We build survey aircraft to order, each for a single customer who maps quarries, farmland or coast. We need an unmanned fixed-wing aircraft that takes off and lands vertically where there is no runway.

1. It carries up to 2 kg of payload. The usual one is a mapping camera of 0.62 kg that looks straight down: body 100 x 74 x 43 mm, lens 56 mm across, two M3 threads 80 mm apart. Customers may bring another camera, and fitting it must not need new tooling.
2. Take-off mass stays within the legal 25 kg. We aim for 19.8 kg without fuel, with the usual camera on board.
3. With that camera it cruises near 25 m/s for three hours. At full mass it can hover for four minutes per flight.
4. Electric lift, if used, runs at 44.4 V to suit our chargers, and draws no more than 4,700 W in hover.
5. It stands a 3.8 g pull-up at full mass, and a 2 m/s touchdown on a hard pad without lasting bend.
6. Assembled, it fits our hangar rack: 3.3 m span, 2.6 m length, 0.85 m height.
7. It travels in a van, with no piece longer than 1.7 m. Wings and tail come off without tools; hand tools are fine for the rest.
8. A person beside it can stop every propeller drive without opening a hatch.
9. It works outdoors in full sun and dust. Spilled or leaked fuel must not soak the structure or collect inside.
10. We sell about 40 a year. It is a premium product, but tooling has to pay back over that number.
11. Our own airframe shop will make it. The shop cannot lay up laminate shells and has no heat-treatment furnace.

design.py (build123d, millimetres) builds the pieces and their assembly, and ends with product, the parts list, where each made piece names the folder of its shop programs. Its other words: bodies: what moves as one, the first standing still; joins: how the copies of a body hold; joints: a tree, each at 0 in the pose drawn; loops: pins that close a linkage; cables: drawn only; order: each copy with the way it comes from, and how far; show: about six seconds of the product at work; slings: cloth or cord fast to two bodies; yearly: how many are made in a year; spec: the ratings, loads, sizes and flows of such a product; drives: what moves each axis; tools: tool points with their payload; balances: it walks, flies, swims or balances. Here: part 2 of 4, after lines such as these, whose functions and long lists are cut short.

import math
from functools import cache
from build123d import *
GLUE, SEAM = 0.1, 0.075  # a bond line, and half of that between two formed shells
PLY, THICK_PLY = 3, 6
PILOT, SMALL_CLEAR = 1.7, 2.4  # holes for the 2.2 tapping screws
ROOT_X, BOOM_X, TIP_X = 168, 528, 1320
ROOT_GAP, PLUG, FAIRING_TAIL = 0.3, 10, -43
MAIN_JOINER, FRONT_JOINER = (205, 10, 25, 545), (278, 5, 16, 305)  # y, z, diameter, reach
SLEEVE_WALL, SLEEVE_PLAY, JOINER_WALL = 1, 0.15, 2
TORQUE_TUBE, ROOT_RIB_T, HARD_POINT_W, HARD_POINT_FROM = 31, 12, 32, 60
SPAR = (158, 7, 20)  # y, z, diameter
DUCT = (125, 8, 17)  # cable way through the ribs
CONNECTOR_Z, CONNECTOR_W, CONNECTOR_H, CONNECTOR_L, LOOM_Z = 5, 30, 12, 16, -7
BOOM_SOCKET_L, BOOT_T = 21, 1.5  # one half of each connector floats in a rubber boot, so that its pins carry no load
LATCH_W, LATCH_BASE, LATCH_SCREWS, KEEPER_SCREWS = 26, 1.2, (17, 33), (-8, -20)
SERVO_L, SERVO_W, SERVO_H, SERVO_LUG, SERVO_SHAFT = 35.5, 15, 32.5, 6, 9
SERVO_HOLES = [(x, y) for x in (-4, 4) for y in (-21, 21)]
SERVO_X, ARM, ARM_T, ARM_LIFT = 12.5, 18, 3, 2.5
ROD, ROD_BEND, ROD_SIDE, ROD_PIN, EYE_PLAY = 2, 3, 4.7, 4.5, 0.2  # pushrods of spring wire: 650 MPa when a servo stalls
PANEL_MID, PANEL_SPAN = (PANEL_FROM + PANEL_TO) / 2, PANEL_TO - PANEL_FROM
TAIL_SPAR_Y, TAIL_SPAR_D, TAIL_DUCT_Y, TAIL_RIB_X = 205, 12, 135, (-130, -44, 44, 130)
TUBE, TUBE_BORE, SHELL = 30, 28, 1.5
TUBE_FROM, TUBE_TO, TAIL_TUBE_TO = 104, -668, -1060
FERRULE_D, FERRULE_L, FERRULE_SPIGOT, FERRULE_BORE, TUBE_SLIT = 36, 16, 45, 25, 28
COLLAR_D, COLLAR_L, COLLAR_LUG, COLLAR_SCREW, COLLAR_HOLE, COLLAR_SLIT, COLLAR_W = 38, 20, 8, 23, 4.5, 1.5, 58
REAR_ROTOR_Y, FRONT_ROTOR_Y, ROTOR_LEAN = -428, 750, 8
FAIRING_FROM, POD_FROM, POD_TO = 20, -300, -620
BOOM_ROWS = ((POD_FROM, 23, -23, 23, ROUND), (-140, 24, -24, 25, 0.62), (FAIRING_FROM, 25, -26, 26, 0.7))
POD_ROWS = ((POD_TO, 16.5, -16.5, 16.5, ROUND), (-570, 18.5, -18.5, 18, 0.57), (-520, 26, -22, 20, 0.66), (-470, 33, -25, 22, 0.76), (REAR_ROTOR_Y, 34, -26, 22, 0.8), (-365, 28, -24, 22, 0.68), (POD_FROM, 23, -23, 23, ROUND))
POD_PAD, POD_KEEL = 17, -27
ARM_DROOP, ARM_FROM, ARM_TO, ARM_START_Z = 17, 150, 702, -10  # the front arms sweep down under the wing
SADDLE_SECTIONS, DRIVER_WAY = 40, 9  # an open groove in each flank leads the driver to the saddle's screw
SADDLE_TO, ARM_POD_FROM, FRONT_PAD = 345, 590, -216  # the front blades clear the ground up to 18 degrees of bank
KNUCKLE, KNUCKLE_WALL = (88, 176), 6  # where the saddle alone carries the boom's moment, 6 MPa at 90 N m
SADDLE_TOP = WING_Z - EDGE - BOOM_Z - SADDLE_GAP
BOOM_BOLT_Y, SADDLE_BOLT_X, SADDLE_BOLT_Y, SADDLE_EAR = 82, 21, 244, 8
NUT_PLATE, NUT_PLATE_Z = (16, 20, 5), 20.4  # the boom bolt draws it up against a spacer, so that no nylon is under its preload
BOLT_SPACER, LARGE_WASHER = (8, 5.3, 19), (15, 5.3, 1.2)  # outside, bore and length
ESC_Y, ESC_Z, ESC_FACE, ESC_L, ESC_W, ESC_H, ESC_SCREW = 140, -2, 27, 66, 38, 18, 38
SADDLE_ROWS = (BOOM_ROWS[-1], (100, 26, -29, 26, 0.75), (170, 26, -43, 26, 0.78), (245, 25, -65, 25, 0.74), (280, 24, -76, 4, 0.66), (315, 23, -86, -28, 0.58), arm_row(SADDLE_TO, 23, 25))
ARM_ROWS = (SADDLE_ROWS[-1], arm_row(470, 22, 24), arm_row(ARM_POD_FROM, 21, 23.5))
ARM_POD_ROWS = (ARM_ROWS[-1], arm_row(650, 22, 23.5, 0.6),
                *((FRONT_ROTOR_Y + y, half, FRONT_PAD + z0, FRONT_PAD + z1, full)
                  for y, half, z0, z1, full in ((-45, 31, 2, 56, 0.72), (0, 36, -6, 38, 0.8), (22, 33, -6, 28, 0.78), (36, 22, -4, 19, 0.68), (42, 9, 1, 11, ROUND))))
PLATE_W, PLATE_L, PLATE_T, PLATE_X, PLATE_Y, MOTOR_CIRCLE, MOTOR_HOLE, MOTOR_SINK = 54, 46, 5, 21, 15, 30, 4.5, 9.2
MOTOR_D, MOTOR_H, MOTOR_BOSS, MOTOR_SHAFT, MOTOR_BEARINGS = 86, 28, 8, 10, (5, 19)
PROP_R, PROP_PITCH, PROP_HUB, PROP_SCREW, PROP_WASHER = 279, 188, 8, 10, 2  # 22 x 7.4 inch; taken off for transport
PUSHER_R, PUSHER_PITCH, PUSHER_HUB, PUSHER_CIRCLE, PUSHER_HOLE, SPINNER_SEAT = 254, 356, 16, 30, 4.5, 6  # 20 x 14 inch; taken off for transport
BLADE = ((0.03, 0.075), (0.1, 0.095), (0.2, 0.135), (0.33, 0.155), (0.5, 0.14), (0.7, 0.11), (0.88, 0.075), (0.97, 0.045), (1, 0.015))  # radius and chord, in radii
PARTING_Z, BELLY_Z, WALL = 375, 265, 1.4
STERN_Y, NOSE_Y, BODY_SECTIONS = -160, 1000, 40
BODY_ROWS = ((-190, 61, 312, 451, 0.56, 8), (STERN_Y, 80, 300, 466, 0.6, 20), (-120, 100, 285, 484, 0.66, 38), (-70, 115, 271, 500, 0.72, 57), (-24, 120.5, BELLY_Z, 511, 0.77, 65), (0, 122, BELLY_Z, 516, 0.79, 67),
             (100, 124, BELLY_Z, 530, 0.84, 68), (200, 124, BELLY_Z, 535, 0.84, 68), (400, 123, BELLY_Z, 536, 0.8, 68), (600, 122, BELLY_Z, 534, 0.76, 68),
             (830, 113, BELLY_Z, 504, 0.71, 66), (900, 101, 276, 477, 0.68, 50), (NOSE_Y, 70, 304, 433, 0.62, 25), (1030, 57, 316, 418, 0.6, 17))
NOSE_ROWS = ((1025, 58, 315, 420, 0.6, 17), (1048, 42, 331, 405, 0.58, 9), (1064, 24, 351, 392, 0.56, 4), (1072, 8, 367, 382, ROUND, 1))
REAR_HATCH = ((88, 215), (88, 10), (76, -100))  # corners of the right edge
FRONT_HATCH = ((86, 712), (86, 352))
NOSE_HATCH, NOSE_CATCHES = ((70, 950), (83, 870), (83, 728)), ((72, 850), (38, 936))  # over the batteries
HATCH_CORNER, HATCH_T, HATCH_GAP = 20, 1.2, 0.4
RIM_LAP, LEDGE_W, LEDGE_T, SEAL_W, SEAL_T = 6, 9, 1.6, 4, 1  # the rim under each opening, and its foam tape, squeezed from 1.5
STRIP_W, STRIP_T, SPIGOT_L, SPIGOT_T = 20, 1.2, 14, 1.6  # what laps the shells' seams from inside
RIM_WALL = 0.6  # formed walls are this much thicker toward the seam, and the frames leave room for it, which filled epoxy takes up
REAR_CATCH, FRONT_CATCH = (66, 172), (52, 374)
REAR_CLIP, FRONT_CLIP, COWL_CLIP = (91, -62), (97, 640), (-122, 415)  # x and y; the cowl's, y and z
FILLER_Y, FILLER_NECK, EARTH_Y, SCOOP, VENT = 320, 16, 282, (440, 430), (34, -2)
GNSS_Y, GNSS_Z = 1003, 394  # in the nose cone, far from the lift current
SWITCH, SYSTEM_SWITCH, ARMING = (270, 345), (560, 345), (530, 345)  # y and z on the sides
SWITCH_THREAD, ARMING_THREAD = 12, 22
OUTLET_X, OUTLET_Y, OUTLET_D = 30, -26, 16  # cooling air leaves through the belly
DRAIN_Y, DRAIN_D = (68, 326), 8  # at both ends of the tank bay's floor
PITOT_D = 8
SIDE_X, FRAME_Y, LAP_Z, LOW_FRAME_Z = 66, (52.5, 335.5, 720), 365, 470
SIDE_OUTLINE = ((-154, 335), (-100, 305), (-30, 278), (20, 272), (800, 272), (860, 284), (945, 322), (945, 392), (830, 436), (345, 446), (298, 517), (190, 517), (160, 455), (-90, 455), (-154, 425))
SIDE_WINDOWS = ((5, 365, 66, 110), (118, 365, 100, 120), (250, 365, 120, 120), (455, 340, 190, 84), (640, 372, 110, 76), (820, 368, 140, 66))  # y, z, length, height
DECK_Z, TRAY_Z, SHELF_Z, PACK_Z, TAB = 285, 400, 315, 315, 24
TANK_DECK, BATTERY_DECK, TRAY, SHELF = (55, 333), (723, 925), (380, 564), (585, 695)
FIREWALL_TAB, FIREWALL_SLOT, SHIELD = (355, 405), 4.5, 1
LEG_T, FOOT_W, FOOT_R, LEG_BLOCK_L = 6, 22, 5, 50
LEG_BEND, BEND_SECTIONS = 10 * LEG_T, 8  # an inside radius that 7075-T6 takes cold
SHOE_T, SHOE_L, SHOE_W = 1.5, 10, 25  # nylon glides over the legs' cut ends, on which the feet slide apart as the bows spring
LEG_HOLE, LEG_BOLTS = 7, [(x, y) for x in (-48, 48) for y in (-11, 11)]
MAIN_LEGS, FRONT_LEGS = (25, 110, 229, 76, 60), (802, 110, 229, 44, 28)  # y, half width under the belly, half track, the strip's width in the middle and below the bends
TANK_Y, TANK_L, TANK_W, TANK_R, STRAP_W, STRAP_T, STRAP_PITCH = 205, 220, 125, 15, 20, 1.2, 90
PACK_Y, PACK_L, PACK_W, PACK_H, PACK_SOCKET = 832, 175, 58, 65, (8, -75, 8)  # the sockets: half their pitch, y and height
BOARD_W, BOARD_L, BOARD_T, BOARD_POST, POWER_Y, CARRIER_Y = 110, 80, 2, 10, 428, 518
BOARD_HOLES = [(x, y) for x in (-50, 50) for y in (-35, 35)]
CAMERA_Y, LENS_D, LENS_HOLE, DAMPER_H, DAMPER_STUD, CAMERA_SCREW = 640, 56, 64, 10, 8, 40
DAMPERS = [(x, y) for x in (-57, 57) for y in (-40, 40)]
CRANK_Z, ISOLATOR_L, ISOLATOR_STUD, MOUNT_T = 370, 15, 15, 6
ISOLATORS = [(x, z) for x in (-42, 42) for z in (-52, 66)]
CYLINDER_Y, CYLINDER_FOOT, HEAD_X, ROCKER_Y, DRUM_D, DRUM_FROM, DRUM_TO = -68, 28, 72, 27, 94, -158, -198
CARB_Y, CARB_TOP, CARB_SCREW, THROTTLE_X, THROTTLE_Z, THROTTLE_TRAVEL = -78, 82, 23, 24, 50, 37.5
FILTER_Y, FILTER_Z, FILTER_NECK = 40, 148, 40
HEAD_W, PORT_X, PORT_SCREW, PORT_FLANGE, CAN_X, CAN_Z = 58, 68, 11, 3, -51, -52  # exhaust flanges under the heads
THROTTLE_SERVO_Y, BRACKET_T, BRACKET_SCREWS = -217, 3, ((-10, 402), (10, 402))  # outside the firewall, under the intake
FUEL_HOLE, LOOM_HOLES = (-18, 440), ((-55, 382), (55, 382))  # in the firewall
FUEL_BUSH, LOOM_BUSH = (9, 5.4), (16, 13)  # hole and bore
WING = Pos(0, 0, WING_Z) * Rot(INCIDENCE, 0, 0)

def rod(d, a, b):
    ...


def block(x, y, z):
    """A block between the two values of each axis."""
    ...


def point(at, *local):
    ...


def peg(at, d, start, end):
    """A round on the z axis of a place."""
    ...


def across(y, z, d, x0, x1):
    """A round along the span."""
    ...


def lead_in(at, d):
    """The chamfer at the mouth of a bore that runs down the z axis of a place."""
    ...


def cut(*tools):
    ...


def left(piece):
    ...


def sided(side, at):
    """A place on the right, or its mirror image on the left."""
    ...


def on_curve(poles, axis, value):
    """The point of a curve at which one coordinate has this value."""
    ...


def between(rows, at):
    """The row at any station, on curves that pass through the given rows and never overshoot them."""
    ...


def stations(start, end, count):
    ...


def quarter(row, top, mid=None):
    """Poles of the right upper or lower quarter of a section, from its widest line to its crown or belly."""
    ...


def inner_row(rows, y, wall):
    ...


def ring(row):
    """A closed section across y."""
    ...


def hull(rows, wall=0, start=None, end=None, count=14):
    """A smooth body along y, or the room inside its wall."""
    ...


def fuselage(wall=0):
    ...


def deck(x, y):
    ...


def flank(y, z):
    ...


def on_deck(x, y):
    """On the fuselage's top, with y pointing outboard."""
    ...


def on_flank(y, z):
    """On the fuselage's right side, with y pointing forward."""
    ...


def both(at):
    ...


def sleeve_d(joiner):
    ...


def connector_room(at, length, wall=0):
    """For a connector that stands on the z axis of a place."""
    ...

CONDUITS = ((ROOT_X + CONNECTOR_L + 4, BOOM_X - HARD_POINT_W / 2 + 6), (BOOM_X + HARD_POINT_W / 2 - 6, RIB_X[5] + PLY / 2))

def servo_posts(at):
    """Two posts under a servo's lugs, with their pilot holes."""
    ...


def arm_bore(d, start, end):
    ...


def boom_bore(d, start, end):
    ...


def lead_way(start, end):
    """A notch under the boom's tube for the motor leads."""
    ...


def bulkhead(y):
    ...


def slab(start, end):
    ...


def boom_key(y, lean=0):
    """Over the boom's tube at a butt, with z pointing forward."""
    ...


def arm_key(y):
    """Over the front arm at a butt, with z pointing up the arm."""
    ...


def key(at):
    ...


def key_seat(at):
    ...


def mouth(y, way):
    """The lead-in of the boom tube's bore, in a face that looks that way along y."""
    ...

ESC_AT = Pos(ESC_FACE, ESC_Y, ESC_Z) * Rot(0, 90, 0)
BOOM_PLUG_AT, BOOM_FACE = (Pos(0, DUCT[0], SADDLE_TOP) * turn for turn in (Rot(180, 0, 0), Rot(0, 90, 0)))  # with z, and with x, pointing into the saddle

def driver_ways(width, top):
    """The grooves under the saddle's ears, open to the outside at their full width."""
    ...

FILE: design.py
def make_boom_saddle():
    """Hangs under the wing, and joins the rear boom to the front arm."""
    ears = [Pos(x, SADDLE_BOLT_Y, SADDLE_TOP) for x in (-SADDLE_BOLT_X, SADDLE_BOLT_X)]
    pads = [block((side * 22, side * ESC_FACE), (ESC_Y - ESC_SCREW - 5, ESC_Y + ESC_SCREW + 5), (ESC_Z - 12, ESC_Z + 12)) for side in (-1, 1)]
    with BuildPart() as room:
        add(hull(SADDLE_ROWS, 2, count=SADDLE_SECTIONS))
        add(block((-50, 50), (FAIRING_FROM + 6, SADDLE_TO - 8), (-200, 50)), mode=Mode.INTERSECT)
        cut(slab(*KNUCKLE))
        add(hull(SADDLE_ROWS, KNUCKLE_WALL, KNUCKLE[0] - 2, KNUCKLE[1] + 2, 5))
        cut(slab(TUBE_FROM - 8, TUBE_FROM + 3), slab(ARM_FROM - 7, ARM_FROM + 7), *pads, connector_room(BOOM_PLUG_AT, CONNECTOR_L - 4, BOOT_T + 2))
        cut(block((-13, 13), (BOOM_BOLT_Y - 14, TUBE_FROM), (12, 40)), arm_bore(TUBE + 4, ARM_FROM, ARM_FROM + 50))
        extrude(driver_ways(DRIVER_WAY + 4, SADDLE_TOP + 5), -110, mode=Mode.SUBTRACT)
    with BuildPart() as saddle:
        add(hull(SADDLE_ROWS, count=SADDLE_SECTIONS))
        with BuildSketch(Plane.XY.offset(SADDLE_TOP)):
            with Locations((0, (BOOM_BOLT_Y + SADDLE_BOLT_Y) / 2 - 8)):
                RectangleRounded(34, SADDLE_BOLT_Y - BOOM_BOLT_Y + 28, 10)
            with Locations((0, SADDLE_BOLT_Y)):
                SlotCenterToCenter(2 * SADDLE_BOLT_X, 14)
        extrude(amount=-SADDLE_EAR)
        add(pads)
        cut(room.part)
        # Each tube stops on a shoulder.
        cut(boom_bore(TUBE + 2 * GLUE, 0, TUBE_FROM), boom_bore(TUBE - 6, 0, TUBE_FROM + 5), mouth(FAIRING_FROM, -1))
        cut(arm_bore(TUBE + 2 * GLUE, ARM_FROM, SADDLE_TO + 20), arm_bore(TUBE - 6, ARM_FROM - 12, ARM_FROM + 1))
        cut(lead_way(0, TUBE_FROM + 5), rod(8, (0, ARM_FROM - 9, 14), (0, ARM_FROM + 9, 14)))
        bolt = Pos(0, BOOM_BOLT_Y, SADDLE_TOP)
        cut(peg(bolt, BOLT_SPACER[0] + 2 * GLUE, -10, 1), lead_in(bolt, BOLT_SPACER[0] + 2 * GLUE), connector_room(BOOM_PLUG_AT, CONNECTOR_L, BOOT_T))
        with Locations((0, BOOM_BOLT_Y, NUT_PLATE_Z)):
            Box(NUT_PLATE[0] + 2 * GLUE, NUT_PLATE[1] + 2 * GLUE, 2 * NUT_PLATE[2], align=(Align.CENTER, Align.CENTER, Align.MAX), mode=Mode.SUBTRACT)
        key_seat(boom_key(FAIRING_FROM))
        key_seat(arm_key(SADDLE_TO))
        cut(*(peg(at, 4.5, -20, 1) for at in ears))
        extrude(driver_ways(DRIVER_WAY, SADDLE_TOP - SADDLE_EAR), -110, mode=Mode.SUBTRACT)
        for at in both(ESC_AT):
            cut(*(peg(at * Pos(0, y), PILOT, -6, 1) for y in (-ESC_SCREW, ESC_SCREW)))
            cut(block((-10, 10), (-24, 2), (-12, 1)).moved(at))
    return saddle.part


def make_nut_plate():
    with BuildPart() as plate:
        with BuildSketch():
            RectangleRounded(*NUT_PLATE[:2], 2)
        extrude(amount=NUT_PLATE[2])
        Hole(2.5)
    return plate.part


def make_boom_fairing():
    with BuildPart() as fairing:
        add(hull(BOOM_ROWS, count=6))
        cut(hull(BOOM_ROWS, SHELL, POD_FROM + 4, FAIRING_FROM - 4, 6))
        cut(boom_bore(TUBE + 2 * GLUE, POD_FROM - 1, FAIRING_FROM + 1), lead_way(POD_FROM - 1, POD_FROM + 5), lead_way(FAIRING_FROM - 5, FAIRING_FROM + 1))
        cut(mouth(FAIRING_FROM, 1))
        key(boom_key(FAIRING_FROM))
        for side in (-1, 1):  # the pod's peg takes the outboard seat
            key_seat(boom_key(POD_FROM, side * ROTOR_LEAN))
    return fairing.part


PLATE_SCREWS = [(x, y) for x in (-PLATE_X, PLATE_X) for y in (-PLATE_Y, PLATE_Y)]
REAR_PAD = Pos(0, REAR_ROTOR_Y, POD_PAD)
FRONT_PAD_AT = Pos(0, FRONT_ROTOR_Y, FRONT_PAD) * Rot(180, 0, 0)
REAR_GRIP, FRONT_GRIP, ANTENNA_Y = 30, 15, -452
POD_SPACER, SMALL_WASHER = (6, 3.2), (7, 3.2, 0.5)  # the plate's screws clamp aluminium spacers, and not the nylon
REAR_LEAD, FRONT_LEAD, LEAD_HOLE = (-460, -12), (FRONT_ROTOR_Y - 26, FRONT_PAD + 25), 10  # y and z where the motor leads leave the pods


def motor_seat(at, grip):
    """The flat for a motor plate, and the holes of its four screws."""
    cut(peg(at, MOTOR_D + 6, 0, 40))
    for x, y in PLATE_SCREWS:
        cut(peg(at * Pos(x, y), POD_SPACER[0] + 2 * GLUE, -grip - 1, 1), peg(at * Pos(x, y), SMALL_WASHER[0] + 0.6, -80, -grip))


def make_rear_pod():
    with BuildPart() as room:
        add(hull(POD_ROWS, SHELL, -540, POD_FROM - 4))
        cut(peg(REAR_PAD, MOTOR_D + 10, -3, 20), *(peg(REAR_PAD * Pos(x, y), 11, -60, 0) for x, y in PLATE_SCREWS))
        cut(*(block((-50, 50), (REAR_ROTOR_Y + y - 1.5, REAR_ROTOR_Y + y + 1.5), (-8, 30)) for y in (-PLATE_Y, PLATE_Y)))
        cut(block((-PLATE_X, PLATE_X), (REAR_ROTOR_Y - PLATE_Y, REAR_ROTOR_Y + PLATE_Y), (-8, 30)) & boom_bore(TUBE + 5, POD_TO, POD_FROM))  # the cradle that takes the thrust to the tube
    with BuildPart() as pod:
        add(hull(POD_ROWS))
        with BuildSketch(Plane.XY.offset(POD_KEEL)):
            with Locations((0, ANTENNA_Y)):
                SlotOverall(56, 16, rotation=90)
        extrude(amount=5)
        cut(room.part)
        cut(boom_bore(TUBE + 2 * GLUE, POD_TO - 1, POD_FROM + 1), lead_way(POD_FROM - 5, POD_FROM + 1), mouth(POD_FROM, 1))
        key(boom_key(POD_FROM))
        motor_seat(REAR_PAD, REAR_GRIP)
        cut(*(across(*REAR_LEAD, LEAD_HOLE, side * 24, side * 50) for side in (-1, 1)), peg(Pos(0, ANTENNA_Y, 0), 6, -40, -18))
    return pod.part


def make_arm_fairing():
    with BuildPart() as fairing:
        add(hull(ARM_ROWS, count=6))
        cut(hull(ARM_ROWS, SHELL, SADDLE_TO + 4, ARM_POD_FROM - 4, 6))
        cut(arm_bore(TUBE + 2 * GLUE, SADDLE_TO - 10, ARM_POD_FROM + 10))
        key(arm_key(SADDLE_TO))
        key_seat(arm_key(ARM_POD_FROM))
    return fairing.part


def make_front_pod():
    with BuildPart() as room:
        add(hull(ARM_POD_ROWS, 1.8, ARM_POD_FROM + 5, FRONT_ROTOR_Y + 24))
        cut(bulkhead(ARM_TO - 14), peg(FRONT_PAD_AT, MOTOR_D + 12, -3, 20), *(peg(FRONT_PAD_AT * Pos(x, y), 11, -70, 0) for x, y in PLATE_SCREWS))
    with BuildPart() as pod:
        add(hull(ARM_POD_ROWS, count=20))
        cut(room.part)
        cut(arm_bore(TUBE + 2 * GLUE, ARM_POD_FROM - 10, ARM_TO))
        key(arm_key(ARM_POD_FROM))
        motor_seat(FRONT_PAD_AT, FRONT_GRIP)
        cut(*(across(*FRONT_LEAD, LEAD_HOLE, side * 18, side * 50) for side in (-1, 1)))
    return pod.part


def make_motor_plate():
    with BuildPart() as plate:
        with BuildSketch():
            RectangleRounded(PLATE_W, PLATE_L, 8)
        extrude(amount=PLATE_T)
        Hole(7)
        with Locations(*PLATE_SCREWS):
            Hole(1.5)
        with Locations(Rot(180, 0, 0)), PolarLocations(MOTOR_CIRCLE / 2, 4):
            CounterSinkHole(MOTOR_HOLE / 2, MOTOR_SINK / 2, counter_sink_angle=90)
    return plate.part


def make_propeller_washer():
    with BuildPart() as washer:
        Cylinder(15, PROP_WASHER, align=(Align.CENTER, Align.CENTER, Align.MIN))
        with PolarLocations(PROP_SCREW, 2):
            Hole(1.7)
    return washer.part


SPIGOT_D = TUBE_BORE - 0.1
# Radius and height of the ferrule's outside, from the front spigot to the rear one
FERRULE = ((SPIGOT_D / 2 - 0.5, FERRULE_SPIGOT), (SPIGOT_D / 2, FERRULE_SPIGOT - 0.5), (SPIGOT_D / 2, 0), (FERRULE_D / 2 - 0.5, 0), (FERRULE_D / 2, -0.5),
           (FERRULE_D / 2, 0.5 - FERRULE_L), (FERRULE_D / 2 - 0.5, -FERRULE_L), (SPIGOT_D / 2, -FERRULE_L),
           (SPIGOT_D / 2, 0.5 - FERRULE_L - FERRULE_SPIGOT), (SPIGOT_D / 2 - 0.5, -FERRULE_L - FERRULE_SPIGOT))


def make_boom_ferrule():
    """Bonded into the motor boom; the collar squeezes the tail boom's slit end onto its rear spigot."""
    with BuildPart() as ferrule:
        with BuildSketch(Plane.XZ):
            Polygon(*FERRULE, (FERRULE_BORE / 2, FERRULE[-1][1]), (FERRULE_BORE / 2, FERRULE[0][1]), align=None)
        revolve()
    return ferrule.part


def collar_half(hole):
    with BuildPart() as half:
        with BuildSketch() as outline:
            Circle(COLLAR_D / 2)
            Rectangle(COLLAR_W, 2 * COLLAR_LUG + COLLAR_SLIT)
            Circle(TUBE / 2, mode=Mode.SUBTRACT)
            with Locations((0, COLLAR_SLIT / 2)):
                Rectangle(COLLAR_W, COLLAR_D, align=(Align.CENTER, Align.MIN), mode=Mode.INTERSECT)
            fillet([v for v in outline.vertices() if v.Y > COLLAR_LUG and abs(v.X) < COLLAR_SCREW], 3.2)
            fillet([v for v in outline.vertices() if v.Y > COLLAR_LUG and abs(v.X) > COLLAR_SCREW], 1.5)
        extrude(amount=COLLAR_L / 2, both=True)
        cut(*(rod(hole, (x, 0, 0), (x, COLLAR_D / 2, 0)) for x in (-COLLAR_SCREW, COLLAR_SCREW)))
    return half.part


def make_upper_collar():
    return collar_half(4)


def make_lower_collar():
    return collar_half(COLLAR_HOLE)


# ---------------------------------------------------------------- fuselage

@cache
def hatch_outline(corners, grow=0):
    with BuildSketch() as outline:
        Polygon(*corners[::-1], *((-x, y) for x, y in corners), align=None)
        fillet(outline.vertices(), HATCH_CORNER)
        if grow:
            offset(amount=grow)
    return outline.sketch


# Outline, screws and clips
HATCHES = {"Rear": (REAR_HATCH, (REAR_CATCH,), (REAR_CLIP,)), "Front": (FRONT_HATCH, (FRONT_CATCH,), (FRONT_CLIP,)), "Nose": (NOSE_HATCH, NOSE_CATCHES, ())}
HATCH_FLOOR, HATCH_ROOM, CATCH_SEAT = Pos(0, 0, PARTING_Z + 25), 160, -1.8  # the inserts lie this far under the outside


def hatch_opening(corners, catches):
    """Leaves a ledge all round for the hatch to lie on, and a tongue for each catch."""
    with BuildSketch() as opening:
        add(hatch_outline(corners, -LEDGE_W))
        with Locations(*((side * (x + 30), y) for x, y in catches for side in (-1, 1))):
            SlotCenterToCenter(60, 20, mode=Mode.SUBTRACT)
        offset(amount=-4)
        offset(amount=4)
    return opening.sketch


def upright(outline):
    """All of the fuselage's top that lies within an outline."""
    return Solid.extrude((HATCH_FLOOR * outline).face(), (0, 0, HATCH_ROOM))


def fanned(outline, depth):
    """The same, but from this depth its sides lean away from the fuselage's axis, and so cross the steep shoulders squarely."""
    def level(z):
        def spot(at):
            roof = on_curve(quarter(inner_row(BODY_ROWS, at.Y, depth), True), 0, abs(at.X))[1]
            return Vector(at.X * (z - PARTING_Z) / (roof - PARTING_Z), at.Y, z)

        return Wire([Edge.make_spline([spot(edge @ t) for t in steps], parameters=steps) for edge in outline.wire().order_edges()])

    steps, floor = stations(0, 1, 12), HATCH_FLOOR.position.Z
    return Solid.make_loft([level(floor), level(floor + HATCH_ROOM)], ruled=True)


def layer(within, depth, thickness):
    """A layer that follows the fuselage at this depth under its outside."""
    with BuildPart() as piece:
        add(within)
        add(fuselage(depth), mode=Mode.INTERSECT)
        cut(fuselage(depth + thickness))
    return piece.part


def on_both_decks(spots):
    return [at for spot in spots for at in both(on_deck(*spot))]


def through_side(y, z):
    """Where a bore along the span meets the right side."""
    at = point(WING, 0, y, z)
    return Pos(*flank(at.Y, at.Z)) * Rot(0, 90, 0)


# Holes in the shells as place, diameter and how far the drill runs to each side
UPPER_SHELL_HOLES = [(Pos(*deck(0.01, FILLER_Y)), FILLER_NECK + 0.25, 4), (Pos(*deck(0.01, EARTH_Y)), 3.4, 4),
                     *((at, d, 16) for y, z, d in ((*MAIN_JOINER[:2], 28), (*FRONT_JOINER[:2], 19), (DUCT[0], LOOM_Z, 20)) for at in both(through_side(y, z))),
                     (sided(-1, through_side(*VENT)), 5, 8),
                     *((at, 12, 4) for at in both(on_flank(*SCOOP))),
                     *((at, 4.5, 5) for at in on_both_decks((REAR_CLIP, FRONT_CLIP))),
                     *((at, 3.4, 3) for at in both(on_flank(*COWL_CLIP)))]
LOWER_SHELL_HOLES = [*((Pos(x, legs[0] + y, BELLY_Z) * Rot(180, 0, 0), LEG_HOLE, 3) for legs in (MAIN_LEGS, FRONT_LEGS) for x, y in LEG_BOLTS),
                     *((Pos(x, OUTLET_Y, BELLY_Z) * Rot(180, 0, 0), OUTLET_D, 5) for x in (-OUTLET_X, OUTLET_X)),
                     *((Pos(0, y, BELLY_Z) * Rot(180, 0, 0), DRAIN_D, 3) for y in DRAIN_Y),
                     *((sided(-1, on_flank(*spot)), SWITCH_THREAD + 0.5, 4) for spot in (SWITCH, SYSTEM_SWITCH)), (on_flank(*ARMING), ARMING_THREAD + 0.5, 5)]


def shell_half(z0, z1):
    return block((-200, 200), (STERN_Y, NOSE_Y - GLUE), (z0, z1))


def make_upper_shell():
    with BuildPart() as upper:
        add(fuselage())
        add(shell_half(PARTING_Z + SEAM, 600), mode=Mode.INTERSECT)
        cut(fuselage(WALL))
        cut(*(upright(hatch_outline(corners, HATCH_GAP)) for corners, _, _ in HATCHES.values()))
        cut(*(peg(at, d, -run, run) for at, d, run in UPPER_SHELL_HOLES))
    return upper.part


def make_lower_shell():
    with BuildPart() as lower:
        add(fuselage())
        add(shell_half(200, PARTING_Z - SEAM), mode=Mode.INTERSECT)
        cut(fuselage(WALL))
        cut(peg(Pos(0, CAMERA_Y, BELLY_Z), LENS_HOLE, -5, 40))
        cut(*(peg(at, d, -run, run) for at, d, run in LOWER_SHELL_HOLES))
    return lower.part


def hatch(end):
    """Lies flush in the shell."""
    corners, catches, _ = HATCHES[end]
    with BuildPart() as lid:
        add(layer(upright(hatch_outline(corners)), 0, HATCH_T))
        cut(*(peg(at, 4.5, -4, 3) for at in on_both_decks(catches)))
    return lid.part


def hatch_rim(end):
    """Bonded under the shell's opening. It is the hatch's joggle, and holds the inserts of its screws and clips."""
    corners, catches, clips = HATCHES[end]
    ledge, bosses = HATCH_T + SEAL_T, on_both_decks((*catches, *clips))
    with BuildSketch() as plan:
        add(hatch_outline(corners, RIM_LAP))
        for x, y in clips:
            with GridLocations(2 * x - 8, 0, 2, 1), Locations((0, y)):
                SlotCenterToCenter(8, 16)
        with Locations((0, MAIN_JOINER[0] - 2)), GridLocations(2 * (REAR_HATCH[0][0] + 7), 0, 2, 1):
            RectangleRounded(10, 20, 2, mode=Mode.SUBTRACT)  # clear of the main sleeve
    with BuildPart() as rebate:
        add(fanned(hatch_outline(corners, HATCH_GAP), ledge))
        cut(fuselage(ledge))
    with BuildPart() as rim:
        add(layer(fanned(plan.sketch, WALL + GLUE), WALL + GLUE, ledge + LEDGE_T - WALL - GLUE))
        cut(upright(hatch_opening(corners, catches)))
        cut(rebate.part)
        add([peg(at, 10, CATCH_SEAT - 9, CATCH_SEAT - 0.1) for at in bosses])
        cut(*(peg(at, 5, CATCH_SEAT - 10, 0) for at in bosses))
    return rim.part


def hatch_seal(end):
    with BuildSketch() as band:
        add(hatch_outline(HATCHES[end][0], -1))
        add(hatch_outline(HATCHES[end][0], -1 - SEAL_W), mode=Mode.SUBTRACT)
    return layer(upright(band.sketch), HATCH_T, SEAL_T)


def make_rear_hatch():
    return hatch("Rear")


def make_rear_hatch_rim():
    return hatch_rim("Rear")

def make_rear_hatch_seal():
    return hatch_seal("Rear")


def make_front_hatch():
    return hatch("Front")


def make_front_hatch_rim():
    return hatch_rim("Front")


def make_front_hatch_seal():
    return hatch_seal("Front")


def make_nose_hatch():
    return hatch("Nose")


def make_nose_hatch_rim():
    return hatch_rim("Nose")


def make_nose_hatch_seal():
    return hatch_seal("Nose")


FIREWALL_FRONT = STERN_Y - GLUE + THICK_PLY
STRIP_Y = (FIREWALL_FRONT + SPIGOT_L + 4, NOSE_Y - SPIGOT_L - 2)


@cache
def make_right_seam_strip():
    """Bonded into the lower shell with half its width proud, it lines up the upper shell and laps the seam."""
    return layer(block((0, 200), STRIP_Y, (PARTING_Z - STRIP_W / 2, PARTING_Z + STRIP_W / 2)), WALL + GLUE, STRIP_T)


def make_left_seam_strip():
    return left(make_right_seam_strip())


def hoop(start, end):
    return block((-200, 200), (start, end), (200, 600))


def make_stern_ring():
    """The flange that bonds the firewall to both shells all round."""
    with BuildPart() as flange:
        add(layer(hoop(FIREWALL_FRONT + GLUE, FIREWALL_FRONT + SPIGOT_L + 2), WALL + GLUE, SPIGOT_T))
        with BuildSketch(Plane.XZ.offset(-FIREWALL_FRONT - GLUE)):
            add(body_outline(FIREWALL_FRONT, WALL + 0.6))
            add(body_outline(STERN_Y, WALL + 5), mode=Mode.SUBTRACT)
            with Locations(*((side * (SIDE_X + PLY / 2), 380) for side in (-1, 1))):
                Rectangle(PLY + 2 * GLUE, 94, mode=Mode.SUBTRACT)
        extrude(amount=-SPIGOT_T)
    return flange.part


def make_nose_cone():
    rows = (between(BODY_ROWS, NOSE_Y - 30), between(BODY_ROWS, NOSE_Y), *NOSE_ROWS)
    tip = rows[-1][0]
    with BuildPart() as cone:
        add(hull(rows, 0, NOSE_Y, tip, 12))
        with BuildPart(mode=Mode.SUBTRACT):
            add(hull(rows, 2.4, NOSE_Y - 2, tip - 16, 8))
            cut(block((-80, 80), (NOSE_Y - 5, tip), (GNSS_Z - 2, GNSS_Z)))  # the antenna's shelf
        add(layer(hoop(NOSE_Y - SPIGOT_L, NOSE_Y + 3), WALL + GLUE, SPIGOT_T))  # the spigot that the shells close on
        cut(rod(PITOT_D + 2 * GLUE, (0, tip - 30, PARTING_Z), (0, tip + 1, PARTING_Z)))
    return cone.part


def make_air_scoop():
    """Ram air for the boards, the regulators and the generator controller."""
    with BuildPart() as scoop:
        with BuildSketch():
            with BuildLine():
                side = Spline((0, -40), (8, -20), (12, 0), (13, 18), tangents=((0.7, 1), (0, 1)))
                inside = Spline((11.5, 18), (10.5, 0), (6.6, -19), (0, -35), tangents=((0, -1), (-0.7, -1)))
                Line(side @ 1, inside @ 0)
                Line(inside @ 1, side @ 0)
            make_face()
        revolve(axis=-Axis.Y, revolution_arc=180)
    return scoop.part


# ---------------------------------------------------------------- frame

def tabs(span):
    """Where a tray's tabs enter the side plates."""
    start, end = span
    return stations(start + 26, end - 26, max(round((end - start) / 170), 1))


TRAYS = ((TANK_DECK, DECK_Z), (BATTERY_DECK, PACK_Z), (TRAY, TRAY_Z), (SHELF, SHELF_Z))


def make_side_plate():
    with BuildPart() as plate:
        with BuildSketch(Plane.YZ):
            Polygon(*((max(y, FIREWALL_FRONT + GLUE), z) for y, z in SIDE_OUTLINE), align=None)
            with Locations((FIREWALL_FRONT, sum(FIREWALL_TAB) / 2)):
                Rectangle(2 * THICK_PLY - 1, FIREWALL_TAB[1] - FIREWALL_TAB[0])
            for y, z, length, height in SIDE_WINDOWS:
                with Locations((y, z)):
                    RectangleRounded(length, height, 18, mode=Mode.SUBTRACT)
            with Locations(*((y, LAP_Z) for y in FRAME_Y)):
                Rectangle(PLY + 2 * GLUE, 120, align=(Align.CENTER, Align.MAX), mode=Mode.SUBTRACT)
            with Locations(*((y, z + PLY / 2) for span, z in TRAYS for y in tabs(span))):
                Rectangle(TAB + 2 * GLUE, PLY + 2 * GLUE, mode=Mode.SUBTRACT)
            for joiner in (MAIN_JOINER, FRONT_JOINER):
                with Locations(tuple(point(WING, 0, *joiner[:2]))[1:]):
                    Circle(sleeve_d(joiner) / 2 + GLUE, mode=Mode.SUBTRACT)
        extrude(amount=PLY / 2, both=True)
    return plate.part


def body_outline(y, wall, narrower=0):
    """The fuselage's section on a sketch whose y points up."""
    _, half, *rest = inner_row(BODY_ROWS, y, wall)
    return Face(ring((0, half - narrower, *rest))).moved(Plane.XZ.location.inverse())


def frame(y, top=600):
    narrow = y + PLY / 2 if y > 500 else y - PLY / 2
    _, half, _, roof, *_ = between(BODY_ROWS, narrow)
    sill, lintel = DECK_Z + 14, min(roof - 30, top - 16)
    with BuildPart() as bulkhead:
        with BuildSketch(Plane.XZ):
            add(body_outline(narrow, WALL + 1.5 * GLUE, RIM_WALL))
            Rectangle(2 * (half - WALL - RIM_WALL - STRIP_T - 3 * GLUE), 1200, mode=Mode.INTERSECT)
            with Locations((0, top)):
                Rectangle(300, 200, align=(Align.CENTER, Align.MIN), mode=Mode.SUBTRACT)
            with Locations((0, (sill + lintel) / 2)):
                RectangleRounded(2 * SIDE_X - 24, lintel - sill, 20, mode=Mode.SUBTRACT)
            for side in (-1, 1):
                with Locations((side * (SIDE_X + PLY / 2), LAP_Z - GLUE)):
                    Rectangle(PLY + 2 * GLUE, 200, align=(Align.CENTER, Align.MIN), mode=Mode.SUBTRACT)
                with Locations((side * (SIDE_X + half - 4) / 2, 385)):
                    SlotOverall(110, half - SIDE_X - 27, rotation=90, mode=Mode.SUBTRACT)
        extrude(amount=PLY / 2, both=True)
    return bulkhead.part


def make_rear_frame():
    return frame(FRAME_Y[0], LOW_FRAME_Z)


def make_main_frame():
    return frame(FRAME_Y[1])


def make_front_frame():
    return frame(FRAME_Y[2])


def firewall_holes():
    for spots, d in (([(x, CRANK_Z + z) for x, z in ISOLATORS], 5.5), (LOOM_HOLES, LOOM_BUSH[0]), ([FUEL_HOLE], FUEL_BUSH[0]), (BRACKET_SCREWS, 3.4)):
        with Locations(*spots):
            Circle(d / 2, mode=Mode.SUBTRACT)


def make_firewall():
    with BuildPart() as wall:
        with BuildSketch(Plane.XZ):
            add(body_outline(STERN_Y, WALL + 2 * GLUE))
            firewall_holes()
            with Locations(*((side * (SIDE_X - GLUE + FIREWALL_SLOT / 2), sum(FIREWALL_TAB) / 2) for side in (-1, 1))):
                Rectangle(FIREWALL_SLOT, FIREWALL_TAB[1] - FIREWALL_TAB[0] + 2 * GLUE, mode=Mode.SUBTRACT)
        extrude(amount=-THICK_PLY)
    return wall.part


def make_heat_shield():
    with BuildPart() as shield:
        with BuildSketch(Plane.XZ):
            add(body_outline(STERN_Y, 0.5))
            firewall_holes()
        extrude(amount=SHIELD)
    return shield.part


def tray(span, windows, straps=(), holes=()):
    """A deck between the side plates. Windows are y, width and length; straps are y and the width of what they hold; holes take M3."""
    with BuildPart() as piece:
        with BuildSketch():
            with Locations((0, sum(span) / 2)):
                Rectangle(2 * (SIDE_X - GLUE), span[1] - span[0])
            with Locations(*((0, y) for y in tabs(span))):
                Rectangle(2 * (SIDE_X + PLY), TAB)
            for y, width, length in windows:
                with Locations((0, y)):
                    RectangleRounded(width, length, min(width, length) / 2.1, mode=Mode.SUBTRACT)
            for y, width in straps:
                for side in (-1, 1):
                    with Locations((side * (width / 2 + 5), y)):
                        Rectangle(10, STRAP_W + 2, mode=Mode.SUBTRACT)
            for spot in holes:
                with Locations(spot):
                    Circle(1.7, mode=Mode.SUBTRACT)
        extrude(amount=PLY)
    return piece.part


TANK_STRAPS = [TANK_Y + way * STRAP_PITCH / 2 for way in (-1, 1)]
PACK_STRAPS = (PACK_Y - 35, PACK_Y + 35)


def make_tank_deck():
    return tray(TANK_DECK, ((TANK_Y - 82, 90, 38), (TANK_Y, 90, 54), (TANK_Y + 87, 90, 44)), [(y, TANK_W) for y in TANK_STRAPS])


def make_battery_deck():
    return tray(BATTERY_DECK, (), [(y, 2 * PACK_W) for y in PACK_STRAPS])


def make_avionics_tray():
    return tray(TRAY, ((POWER_Y, 76, 50), (CARRIER_Y, 76, 50)), holes=[(x, y + dy) for y in (POWER_Y, CARRIER_Y) for x, dy in BOARD_HOLES])


def make_camera_shelf():
    return tray(SHELF, ((CAMERA_Y, LENS_HOLE + 2, LENS_HOLE + 2),), holes=[(x, CAMERA_Y + y) for x, y in DAMPERS])


def make_camera_plate():
    with BuildPart() as plate:
        with BuildSketch():
            RectangleRounded(128, 96, 6)
        extrude(amount=PLY)
        Hole(LENS_D / 2 + 1)
        with Locations(*DAMPERS, (-CAMERA_SCREW, 0), (CAMERA_SCREW, 0)):
            Hole(1.7)
    return plate.part


def circuit_board():
    with BuildPart() as board:
        with BuildSketch():
            Rectangle(BOARD_W, BOARD_L)
        extrude(amount=BOARD_T)
        with Locations(*BOARD_HOLES):
            Hole(1.6)
    return board.part


def make_power_board():
    return circuit_board()


def make_carrier_board():
    return circuit_board()


LEG_BLOCK_Z = BELLY_Z + WALL + GLUE


def make_leg_block():
    height = DECK_Z - LEG_BLOCK_Z - 2 * STRAP_T
    with BuildPart() as leg_block:
        with BuildSketch():
            Rectangle(2 * (SIDE_X - GLUE), LEG_BLOCK_L)
            RectangleRounded(76, LEG_BLOCK_L - 10, 5, mode=Mode.SUBTRACT)
            with GridLocations(118, 0, 2, 1):
                RectangleRounded(7, LEG_BLOCK_L - 10, 3, mode=Mode.SUBTRACT)
        extrude(amount=height)
        with Locations(*LEG_BOLTS):
            Hole(3)
    return leg_block.part


def leg_line(legs):
    """The splay of a leg, and the straight lengths of half the strip: under the belly, and down the leg."""
    _, shoulder, track, *_ = legs
    splay = math.atan2(BELLY_Z - LEG_T, track - shoulder)
    lead = (LEG_BEND + LEG_T) * math.tan(splay / 2)
    return math.degrees(splay), shoulder - lead, (BELLY_Z - SHOE_T - LEG_BEND - LEG_T + LEG_BEND * math.cos(splay)) / math.sin(splay)


def leg_frame(legs):
    """On the inner face of the right leg, where the bend ends; x runs down to the foot."""
    splay, flat, _ = leg_line(legs)
    return Pos(flat, 0, -LEG_BEND - LEG_T) * Rot(0, splay, 0) * Pos(0, 0, LEG_BEND)


def leg_bow(legs):
    (splay, flat, reach), (width, knee) = leg_line(legs), legs[3:]
    bend = Axis((flat, 0, -LEG_BEND - LEG_T), (0, 1, 0))
    with BuildPart() as bow:
        for angle, tapered in zip(stations(0, splay, BEND_SECTIONS), stations(width, knee, BEND_SECTIONS)):
            with BuildSketch(Plane(Pos(bend.position) * Rot(0, 90 + angle, 0) * Pos(-LEG_BEND - LEG_T / 2, 0, 0))):
                Rectangle(2 * LEG_T, tapered)
        loft()
        with BuildSketch(Plane.YZ.offset(flat)) as section:
            Rectangle(width, LEG_T, align=(Align.CENTER, Align.MAX))
        revolve(axis=bend, revolution_arc=splay, mode=Mode.INTERSECT)
        extrude(section.sketch, flat, dir=(-1, 0, 0))
        with BuildSketch(Plane(leg_frame(legs))) as leg:
            Polygon((0, -knee / 2), (reach, -FOOT_W / 2), (reach, FOOT_W / 2), (0, knee / 2), align=None)
            fillet(leg.vertices().group_by(Axis.X)[-1], FOOT_R)
        extrude(amount=LEG_T)
        mirror(about=Plane.YZ)
        with Locations(*LEG_BOLTS):
            Hole(LEG_HOLE / 2)
    return bow.part


def make_main_legs():
    return leg_bow(MAIN_LEGS)


def make_front_legs():
    return leg_bow(FRONT_LEGS)


# ---------------------------------------------------------------- engine fittings

THROTTLE_SERVO = Location(Plane((THROTTLE_X - ARM_LIFT - ARM_T / 2, THROTTLE_SERVO_Y + SERVO_SHAFT, CRANK_Z + THROTTLE_Z), x_dir=(0, 0, 1), z_dir=(1, 0, 0)))
SHIELD_BACK = STERN_Y - GLUE - SHIELD


def make_throttle_bracket():
    at = Pos(0, -SHIELD_BACK, 0) * THROTTLE_SERVO
    floor, end = at.position.Z - SERVO_W / 2, at.position.Y - 25
    with BuildPart() as bracket:
        with BuildSketch(Plane.YZ):
            Polygon((0, floor + 8), (-BRACKET_T, floor + 8), (-BRACKET_T, floor), (end, floor), (end, floor - BRACKET_T), (-BRACKET_T, floor - BRACKET_T), (-BRACKET_T, floor - 16), (0, floor - 16), align=None)
        extrude(amount=15, both=True)
        with BuildSketch(Plane.YZ):
            Polygon((0, floor - 1), (end, floor - 1), (end, floor - 4), (0, floor - 15), align=None)
        extrude(amount=BRACKET_T, both=True)
        servo_posts(at)
        cut(*(rod(3.4, (x, 1, z), (x, -BRACKET_T - 1, z)) for x, z in BRACKET_SCREWS))
    return bracket.part


def make_intake_duct():
    elbow, plenum = Vector(0, CARB_Y, CARB_TOP + 28), Vector(0, FILTER_Y, FILTER_Z - 13)
    run = (plenum - elbow).length
    axis = Plane(elbow, x_dir=(1, 0, 0), z_dir=plenum - elbow)
    with BuildPart() as duct:
        with BuildSketch(Plane(elbow, x_dir=(1, 0, 0), z_dir=-axis.y_dir)) as profile:
            Polygon((0, -18), (15, -18), (17, 4), (20.5, 4), (20.5, 34), (23.5, 34), (24, 72), (13, run - 18), (0, run - 18), align=None)
            fillet(profile.vertices().filter_by(lambda v: v.X > 1).sort_by(Axis.Y)[0], 9)
        revolve(axis=Axis(elbow, axis.z_dir))
        add(peg(Pos(0, CARB_Y, CARB_TOP), 27, 0, 26))
        add(peg(Pos(0, FILTER_Y, FILTER_Z), 60, -26, 0))
        with BuildSketch(Plane.XY.offset(CARB_TOP)):
            with Locations((0, CARB_Y)):
                SlotCenterToCenter(2 * CARB_SCREW, 10)
                Circle(17)
        extrude(amount=4)
        cut(peg(Pos(0, CARB_Y, CARB_TOP), 22, -1, 28), peg(Pos(0, FILTER_Y, FILTER_Z), FILTER_NECK + 2 * GLUE, -8, 1), peg(Pos(0, FILTER_Y, FILTER_Z), 54, -24, -6))
        cut(peg(axis.location, 26, -13, 10), peg(axis.location, 36, 7, 70), peg(axis.location, 17, 60, run))
        cut(*(peg(Pos(x, CARB_Y, CARB_TOP), 3.4, -1, 5) for x in (-CARB_SCREW, CARB_SCREW)))
    return duct.part


SPINNER = ((29, 0), (29, SPINNER_SEAT), (9.5, SPINNER_SEAT), (9.5, 12), (4, 20))  # radius and height


def make_pusher_washer():
    with BuildPart() as washer:
        with BuildSketch(Plane.XZ):
            Polygon((0, 0), *SPINNER, (0, SPINNER[-1][1]), align=None)
        revolve()
        with PolarLocations(PUSHER_CIRCLE / 2, 4):
            Hole(PUSHER_HOLE / 2)
    return washer.part


# ---------------------------------------------------------------- bought units

FROM_BASE = (Align.CENTER, Align.CENTER, Align.MIN)


def turned(*outline):
    """A body about z from radius and height."""
    with BuildPart() as piece:
        with BuildSketch(Plane.XZ):
            Polygon(*outline, align=None)
        revolve()
    return piece.part


def tube(outside, inside, length, cap=0):
    """Centred on z = 0; cap closes the upper end."""
    with BuildPart() as piece:
        Cylinder(outside / 2, length)
        cut(peg(Pos(), inside, -length, length / 2 - cap if cap else length))
    return piece.part


def case(width, length, height, corner=3):
    with BuildPart() as unit:
        with BuildSketch():
            RectangleRounded(width, length, corner)
        extrude(amount=height)
    return unit.part


def boom_tube(length):
    with BuildPart() as piece:
        add(tube(TUBE, TUBE_BORE, length))
        chamfer(piece.edges().filter_by(GeomType.CIRCLE).group_by(SortBy.RADIUS)[-1], 0.3)
    return piece.part


def ring_of(outside, bore, length):
    """A spacer or washer that stands on z = 0."""
    return turned((bore / 2, 0), (outside / 2, 0), (outside / 2, length), (bore / 2, length))


def sleeve(joiner, length, cap=0, outside=None):
    return tube(outside or sleeve_d(joiner), joiner[2] + SLEEVE_PLAY, length, cap)


def wing_joiner(joiner):
    with BuildPart() as piece:
        add(tube(joiner[2], joiner[2] - 2 * JOINER_WALL, 2 * (joiner[3] - 2.5)))
        chamfer(piece.edges().filter_by(GeomType.CIRCLE).group_by(SortBy.RADIUS)[-1], 0.8)
    return piece.part


def make_main_joiner():
    return wing_joiner(MAIN_JOINER)


def make_front_joiner():
    return wing_joiner(FRONT_JOINER)


def make_main_body_sleeve():
    return sleeve(MAIN_JOINER, 2 * ROOT_X)


def make_front_body_sleeve():
    return sleeve(FRONT_JOINER, 2 * ROOT_X)


def make_main_wing_sleeve():
    return sleeve(MAIN_JOINER, MAIN_JOINER[3] - ROOT_X - ROOT_GAP, 2, TORQUE_TUBE)


def make_front_wing_sleeve():
    return sleeve(FRONT_JOINER, FRONT_JOINER[3] - ROOT_X - ROOT_GAP, 2)


def make_wing_spar():
    return tube(SPAR[2], SPAR[2] - 2, TIP_X - ROOT_X - 1)


def conduit(start, end):
    return tube(DUCT[2] - 2 * GLUE, DUCT[2] - 0.8, end - start)


def make_inner_conduit():
    return conduit(*CONDUITS[0])


def make_outer_conduit():
    return conduit(*CONDUITS[1])


def make_tail_spar():
    return tube(TAIL_SPAR_D, TAIL_SPAR_D - 2, PANEL_SPAN + 4)


def make_motor_boom():
    return boom_tube(TUBE_FROM - TUBE_TO)


TAIL_TUBE_FROM = TUBE_TO - FERRULE_L
ARM_L = (ARM_TO - ARM_FROM) / math.cos(math.radians(ARM_DROOP))


def make_tail_boom():
    """Slit on both sides under the collar."""
    length = TAIL_TUBE_FROM - TAIL_TUBE_TO
    with BuildPart() as boom:
        add(tube(TUBE, TUBE_BORE, length))
        with Locations((0, 0, length / 2)):
            Box(2 * TUBE, COLLAR_SLIT, 2 * TUBE_SLIT, mode=Mode.SUBTRACT)
    return boom.part


def make_front_arm():
    return boom_tube(ARM_L)


def make_lift_stator():
    with BuildPart() as stator:
        add(turned((6, 0), (39, 0), (41, 2), (41, 6), (12, 6), (12, 24), (9.5, 24), (9.5, MOTOR_BEARINGS[1]), (8, MOTOR_BEARINGS[1]), (8, MOTOR_BEARINGS[0] + 5), (9.5, MOTOR_BEARINGS[0] + 5), (9.5, MOTOR_BEARINGS[0]), (8, MOTOR_BEARINGS[0]), (8, 2), (6, 2)))
        with BuildSketch(Plane.XY.offset(11)):
            Circle(26)
            with PolarLocations(31.5, 12):
                Rectangle(12, 9)
            Circle(11, mode=Mode.SUBTRACT)
        extrude(amount=10)
        cut(*(peg(at, 4, 0, 6) for at in PolarLocations(MOTOR_CIRCLE / 2, 4).local_locations))
    return stator.part


def make_lift_winding():
    with BuildPart() as winding:
        with PolarLocations(31, 12):
            Box(9, 13.4, 16)
            Box(9, 9, 10, mode=Mode.SUBTRACT)
        add(turned((27, 6), (29, 6), (29, 8), (27, 8)))
    return winding.part


def make_lift_bearing():
    return turned((MOTOR_SHAFT / 2 + 0.02, 0), (9.5, 0), (9.5, 5), (MOTOR_SHAFT / 2 + 0.02, 5))


def make_lift_bell():
    r, top, shaft = MOTOR_D / 2, MOTOR_H + MOTOR_BOSS, MOTOR_SHAFT / 2
    with BuildPart() as bell:
        add(turned((0, 3.9), (6.5, 3.9), (6.5, 4.9), (shaft, 4.9), (shaft, 24.1), (6.5, 24.1), (6.5, 25.5), (r - 2.5, 25.5), (r - 2.5, 6.8), (r - 0.8, 6.8), (r - 0.8, 22),
                   (r, 23), (r, MOTOR_H - 1.5), (r - 1.5, MOTOR_H), (15, MOTOR_H), (14, top), (0, top)))
        with Locations((0, 0, 16)), PolarLocations(r - 3.4, 14):
            Box(2.4, 11, 12)
        cut(*(peg(Pos(x, 0), 3, top - 9, top) for x in (-PROP_SCREW, PROP_SCREW)))
    return bell.part


def propeller(radius, pitch, hub, hub_d, holes, hole_d):
    """Two blades along y on a hub that stands on z = 0; it pulls toward the side from which it is seen turning clockwise."""
    def section(f):
        r, chord = (radius * v for v in between(BLADE, f))
        twist = min(math.degrees(math.atan2(pitch, 2 * math.pi * r)), 100 * pitch / radius * (f - 0.04))
        thick = max(chord * 0.09, (hub - 2) * (1 - 3 * f), 0.8)
        at = Pos(0, r, hub / 2) * Rot(0, -twist, 0)
        return Wire([Edge.make_bezier(*(point(at, x * chord / 2, 0, z * up * thick / 1.5) for x, z in ((-1, 0), (-0.8, 1), (0.8, 1), (1, 0)))) for up in (1, -1)])

    blade = Solid.make_loft([section(f) for f in stations(BLADE[0][0], 1, 10)])
    with BuildPart() as prop:
        Cylinder(hub_d / 2, hub, align=FROM_BASE)
        add([blade, blade.rotate(Axis.Z, 180)])
        cut(*(peg(at, hole_d, -5, hub + 5) for at in holes))
    return prop.part


PROP_SCREWS = [Pos(x, 0) for x in (-PROP_SCREW, PROP_SCREW)]
PUSHER_SCREWS = PolarLocations(PUSHER_CIRCLE / 2, 4).local_locations


@cache
def make_clockwise_propeller():
    return propeller(PROP_R, PROP_PITCH, PROP_HUB, 31, PROP_SCREWS, 3.2)


def make_anticlockwise_propeller():
    return left(make_clockwise_propeller())


def make_pusher_propeller():
    return propeller(PUSHER_R, PUSHER_PITCH, PUSHER_HUB, 58, PUSHER_SCREWS, 4.2)


def make_motor_controller():
    with BuildPart() as unit:
        add(case(ESC_W, ESC_L, 11))
        with GridLocations(5, 0, 7, 1):
            Box(1.5, ESC_L - 6, ESC_H, align=FROM_BASE)
        add(case(10, 2 * ESC_SCREW + 8, 2))
        with GridLocations(0, 2 * ESC_SCREW, 1, 2):
            Hole(SMALL_CLEAR / 2)
    return unit.part


def make_servo():
    with BuildPart() as servo:
        add(block((-SERVO_W / 2, SERVO_W / 2), (-SERVO_L / 2, SERVO_L / 2), (-SERVO_H, 0)))
        add(block((-SERVO_W / 2, SERVO_W / 2), (-24, 24), (-SERVO_LUG - 2, -SERVO_LUG)))
        with Locations(*SERVO_HOLES):
            Hole(SMALL_CLEAR / 2)
        cut(peg(Pos(0, SERVO_SHAFT), 6.06, -8, 0))
    return servo.part


def lever(lift):
    """A shaft on z with an arm along x."""
    with BuildPart() as arm:
        with BuildSketch(Plane.XY.offset(lift)):
            Polygon((0, -4), (ARM, -3), (ARM, 3), (0, 4), align=None)
            Circle(4.5)
            with Locations((ARM, 0)):
                Circle(3.2)
                Circle((ROD + EYE_PLAY) / 2, mode=Mode.SUBTRACT)
        extrude(amount=ARM_T)
        add([peg(Pos(), 6, -7.9, lift), peg(Pos(), 8, 0.1, lift)])
    return arm.part


def make_servo_arm():
    return lever(ARM_LIFT)


def make_throttle_arm():
    return lever(ARM_LIFT)


def make_rod_clip():
    """A spring washer that is pushed onto a pushrod's pin and bites it; its teeth are not drawn."""
    return turned((ROD / 2 - 0.1, 0.5), (3, 0), (3, 0.3), (ROD / 2 - 0.1, 0.8))


def make_throttle_lever():
    return lever(THROTTLE_X - ARM_T / 2 - 15)


def make_crankcase():
    with BuildPart() as crankcase:
        with BuildSketch(Plane.XZ):
            RectangleRounded(92, 44, 6)
            with Locations(*((x, sum(z for _, z in ISOLATORS) / 4) for x, _ in ISOLATORS[::2])):
                SlotCenterToCenter(ISOLATORS[1][1] - ISOLATORS[0][1], 12, rotation=90)
            with Locations(*ISOLATORS):
                Circle(2.75, mode=Mode.SUBTRACT)
        extrude(amount=MOUNT_T)
        add(turned((0, 1), (26, 1), (26, 22), (32, 28), (32, 108), (23, 116), (19, 150), (38, 150), (38, 178), (0, 178)).moved(Rot(90, 0, 0)))
        cut(*(block((side * CYLINDER_FOOT, side * 40), (CYLINDER_Y - 38, CYLINDER_Y + 38), (-40, 40)) for side in (-1, 1)))
        cut(rod(12.06, (0, -100, 0), (0, -180, 0)), peg(Pos(0, CARB_Y, 0), 40, 31, 60))
    return crankcase.part


PORT_SCREWS = [Pos(HEAD_W / 2, y, PORT_X) * Rot(0, 90, 0) for y in (-PORT_SCREW, PORT_SCREW)]


def make_cylinder():
    """A finned barrel along z with its head, and two pushrod tubes on the side of -x."""
    with BuildPart() as cylinder:
        add([peg(Pos(), 46, CYLINDER_FOOT, HEAD_X - 5), *(peg(Pos(), 72, z, z + 2) for z in range(CYLINDER_FOOT, HEAD_X - 12, 6))])
        add(case(HEAD_W, 2 * ROCKER_Y + 34, 8, 10).moved(Pos(0, 0, HEAD_X - 8)))
        add([rod(7, (-24, y, CYLINDER_FOOT + 0.5), (-24, y, HEAD_X - 4)) for y in (-33, 33)])
        cut(*(peg(at, 3, -6, 0) for at in PORT_SCREWS))
    return cylinder.part


def make_silencer():
    """Both headers lead to one can on the left."""
    port_z, screws = -HEAD_W / 2, [(x, CYLINDER_Y + y) for x in (-PORT_X, PORT_X) for y in (-PORT_SCREW, PORT_SCREW)]
    with BuildPart() as silencer:
        add(turned((0, 40), (9, 40), (14, 48), (14, 146), (9, 154), (5, 154), (5, 164), (0, 164)).moved(Pos(CAN_X, 0, CAN_Z) * Rot(90, 0, 0)))
        with BuildLine(Plane.XZ.offset(-CYLINDER_Y)) as header:
            FilletPolyline((PORT_X, port_z), (PORT_X, CAN_Z), (CAN_X, CAN_Z), radius=14)
        with BuildSketch(Plane((PORT_X, CYLINDER_Y, port_z))):
            Circle(6)
        sweep(path=header.wire())
        add([rod(12, (-PORT_X, CYLINDER_Y, port_z), (-PORT_X, CYLINDER_Y, -40)), rod(11, (-PORT_X, CYLINDER_Y, -38), (CAN_X - 1, CYLINDER_Y, CAN_Z))])
        with BuildSketch(Plane.XY.offset(port_z)):
            with Locations((-PORT_X, CYLINDER_Y), (PORT_X, CYLINDER_Y)):
                SlotOverall(2 * PORT_SCREW + 10, 14, rotation=90)
            with Locations(*screws):
                Circle(1.7, mode=Mode.SUBTRACT)
        extrude(amount=-PORT_FLANGE)
    return silencer.part


def make_carburettor():
    with BuildPart() as carburettor:
        add(case(30, 30, CARB_TOP - 31, 6).moved(Pos(0, CARB_Y, 31)))
        add(rod(26, (0, CARB_Y - 20, 56), (0, CARB_Y, 56)))
        with BuildSketch(Plane.XY.offset(CARB_TOP)):
            with Locations((0, CARB_Y)):
                SlotCenterToCenter(2 * CARB_SCREW, 10)
        extrude(amount=-6)
        cut(peg(Pos(0, CARB_Y, CARB_TOP), 13, -50, 1), across(CARB_Y, THROTTLE_Z, 6.06, 7, 16))
        cut(*(peg(Pos(x, CARB_Y, CARB_TOP), 3, -6, 0) for x in (-CARB_SCREW, CARB_SCREW)))
    return carburettor.part


def make_rocker_cover():
    with BuildPart() as cover:
        add(case(44, 28, 25, 9))
        fillet(cover.edges().group_by(Axis.Z)[-1], 6)
    return cover.part


def make_plug_cap():
    with BuildPart() as cap:
        add(turned((0, 0), (7, 0), (7, 26), (4.5, 30), (4.5, 38), (0, 38)))
        add(rod(11, (0, -6, 41), (0, 22, 43)))
    return cap.part


def make_crank():
    """The crankshaft's nose, with the starter-generator's drum that is also the propeller's hub."""
    r = DRUM_D / 2
    with BuildPart() as crank:
        add(turned((0, 100.1), (6, 100.1), (6, 178.2), (39, 178.2), (39, -DRUM_FROM), (r - 2, -DRUM_FROM), (r, 2 - DRUM_FROM), (r, 172), (r - 1.5, 173), (r - 1.5, 176), (r, 177), (r, -DRUM_TO - 5), (r - 5, -DRUM_TO), (0, -DRUM_TO)))
        cut(*(peg(at, 4, -DRUM_TO - 14, -DRUM_TO) for at in PUSHER_SCREWS))
    return crank.part


def make_air_filter():
    """Its rubber neck has a bead that snaps under the top of the duct."""
    r = FILTER_NECK / 2
    return turned((0, -10), (r - 0.6, -10), (r + 0.7, -6.2), (r, -6.2), (r, 0), (26, 0), (26, 12), (28, 12), (28, 20), (26, 22), (0, 23))


def make_isolator():
    """A silicone bobbin with an M5 stud in each end."""
    return turned((0, -ISOLATOR_STUD), (2.5, -ISOLATOR_STUD), (2.5, 0), (12.5, 0), (12.5, ISOLATOR_L), (2.5, ISOLATOR_L), (2.5, ISOLATOR_L + ISOLATOR_STUD), (0, ISOLATOR_L + ISOLATOR_STUD))


def grommet(hole, bore):
    r, length = (hole - GLUE) / 2, SHIELD + THICK_PLY
    return turned((bore / 2, -length), (r, -length), (r, 0), (r + 2, 0), (r + 2, 1.5), (bore / 2, 1.5))


def make_fuel_grommet():
    return grommet(*FUEL_BUSH)


def make_loom_grommet():
    return grommet(*LOOM_BUSH)


def make_latch():
    """A draw latch's base, lever and hook; y runs from the seam to its end."""
    end = LATCH_SCREWS[1] + 5
    with BuildPart() as latch:
        add(case(LATCH_W, end - 0.4, LATCH_BASE).moved(Pos(0, end / 2 + 0.2)))
        add(case(LATCH_W - 2, 11, 4.5).moved(Pos(0, 23.5)))
        with Locations((0, 12, 3.2)):
            Box(LATCH_W - 4, 30, 2.4, align=FROM_BASE)
        with Locations((0, -2.5, LATCH_BASE)):
            Box(LATCH_W - 8, 1, 3, align=FROM_BASE)
        cut(*(peg(Pos(0, y), SMALL_CLEAR, -1, 2) for y in LATCH_SCREWS), *(peg(Pos(0, y), 6, LATCH_BASE, 7) for y in LATCH_SCREWS))
    return latch.part


def make_keeper():
    end = KEEPER_SCREWS[1] - 4
    with BuildPart() as keeper:
        add(case(LATCH_W, -end - 0.4, LATCH_BASE).moved(Pos(0, end / 2 - 0.2)))
        add(block((-8, 8), (-2, -0.6), (0, 3)))
        cut(*(peg(Pos(0, y), SMALL_CLEAR, -1, 2) for y in KEEPER_SCREWS))
    return keeper.part


def make_hatch_clip():
    """Its screw is eased to swing the tongue, which reaches along -y, off the hatch."""
    with BuildPart() as clip:
        with BuildSketch(Plane.YZ):
            Polygon((14, 0), (14, 2.5), (8, 4), (4, 4), (4, LATCH_BASE), (-4, LATCH_BASE), (-4, 4), (-10, 3), (-24, -2), (-24, -3.7), (-18, -2), (-10, -0.3), (-6, 0), align=None)
        extrude(amount=6, both=True)
        cut(peg(Pos(), 4.3, -1, 2))
    return clip.part


def make_cowl_clip():
    """For a cowl, which is not fitted."""
    with BuildPart() as clip:
        with BuildSketch(Plane.YZ):
            Polygon((22, 0), (22, 5), (8, 6), (4, 6), (4, LATCH_BASE), (-4, LATCH_BASE), (-4, 5), (-34, 4), (-34, 0), align=None)
        extrude(amount=6, both=True)
        cut(peg(Pos(), 3.4, -1, 2))
    return clip.part


def hatch_screw(d):
    with BuildPart() as screw:
        add(turned((0, -10), (2, -10), (2, 0), (d / 2, 0), (d / 2, 1.2), (d / 2 - 2, 2.6), (0, 3)))
        cut(block((-d, d), (-0.8, 0.8), (1.4, 4)))
    return screw.part


def make_large_hatch_screw():
    return hatch_screw(24)


def make_small_hatch_screw():
    return hatch_screw(14)
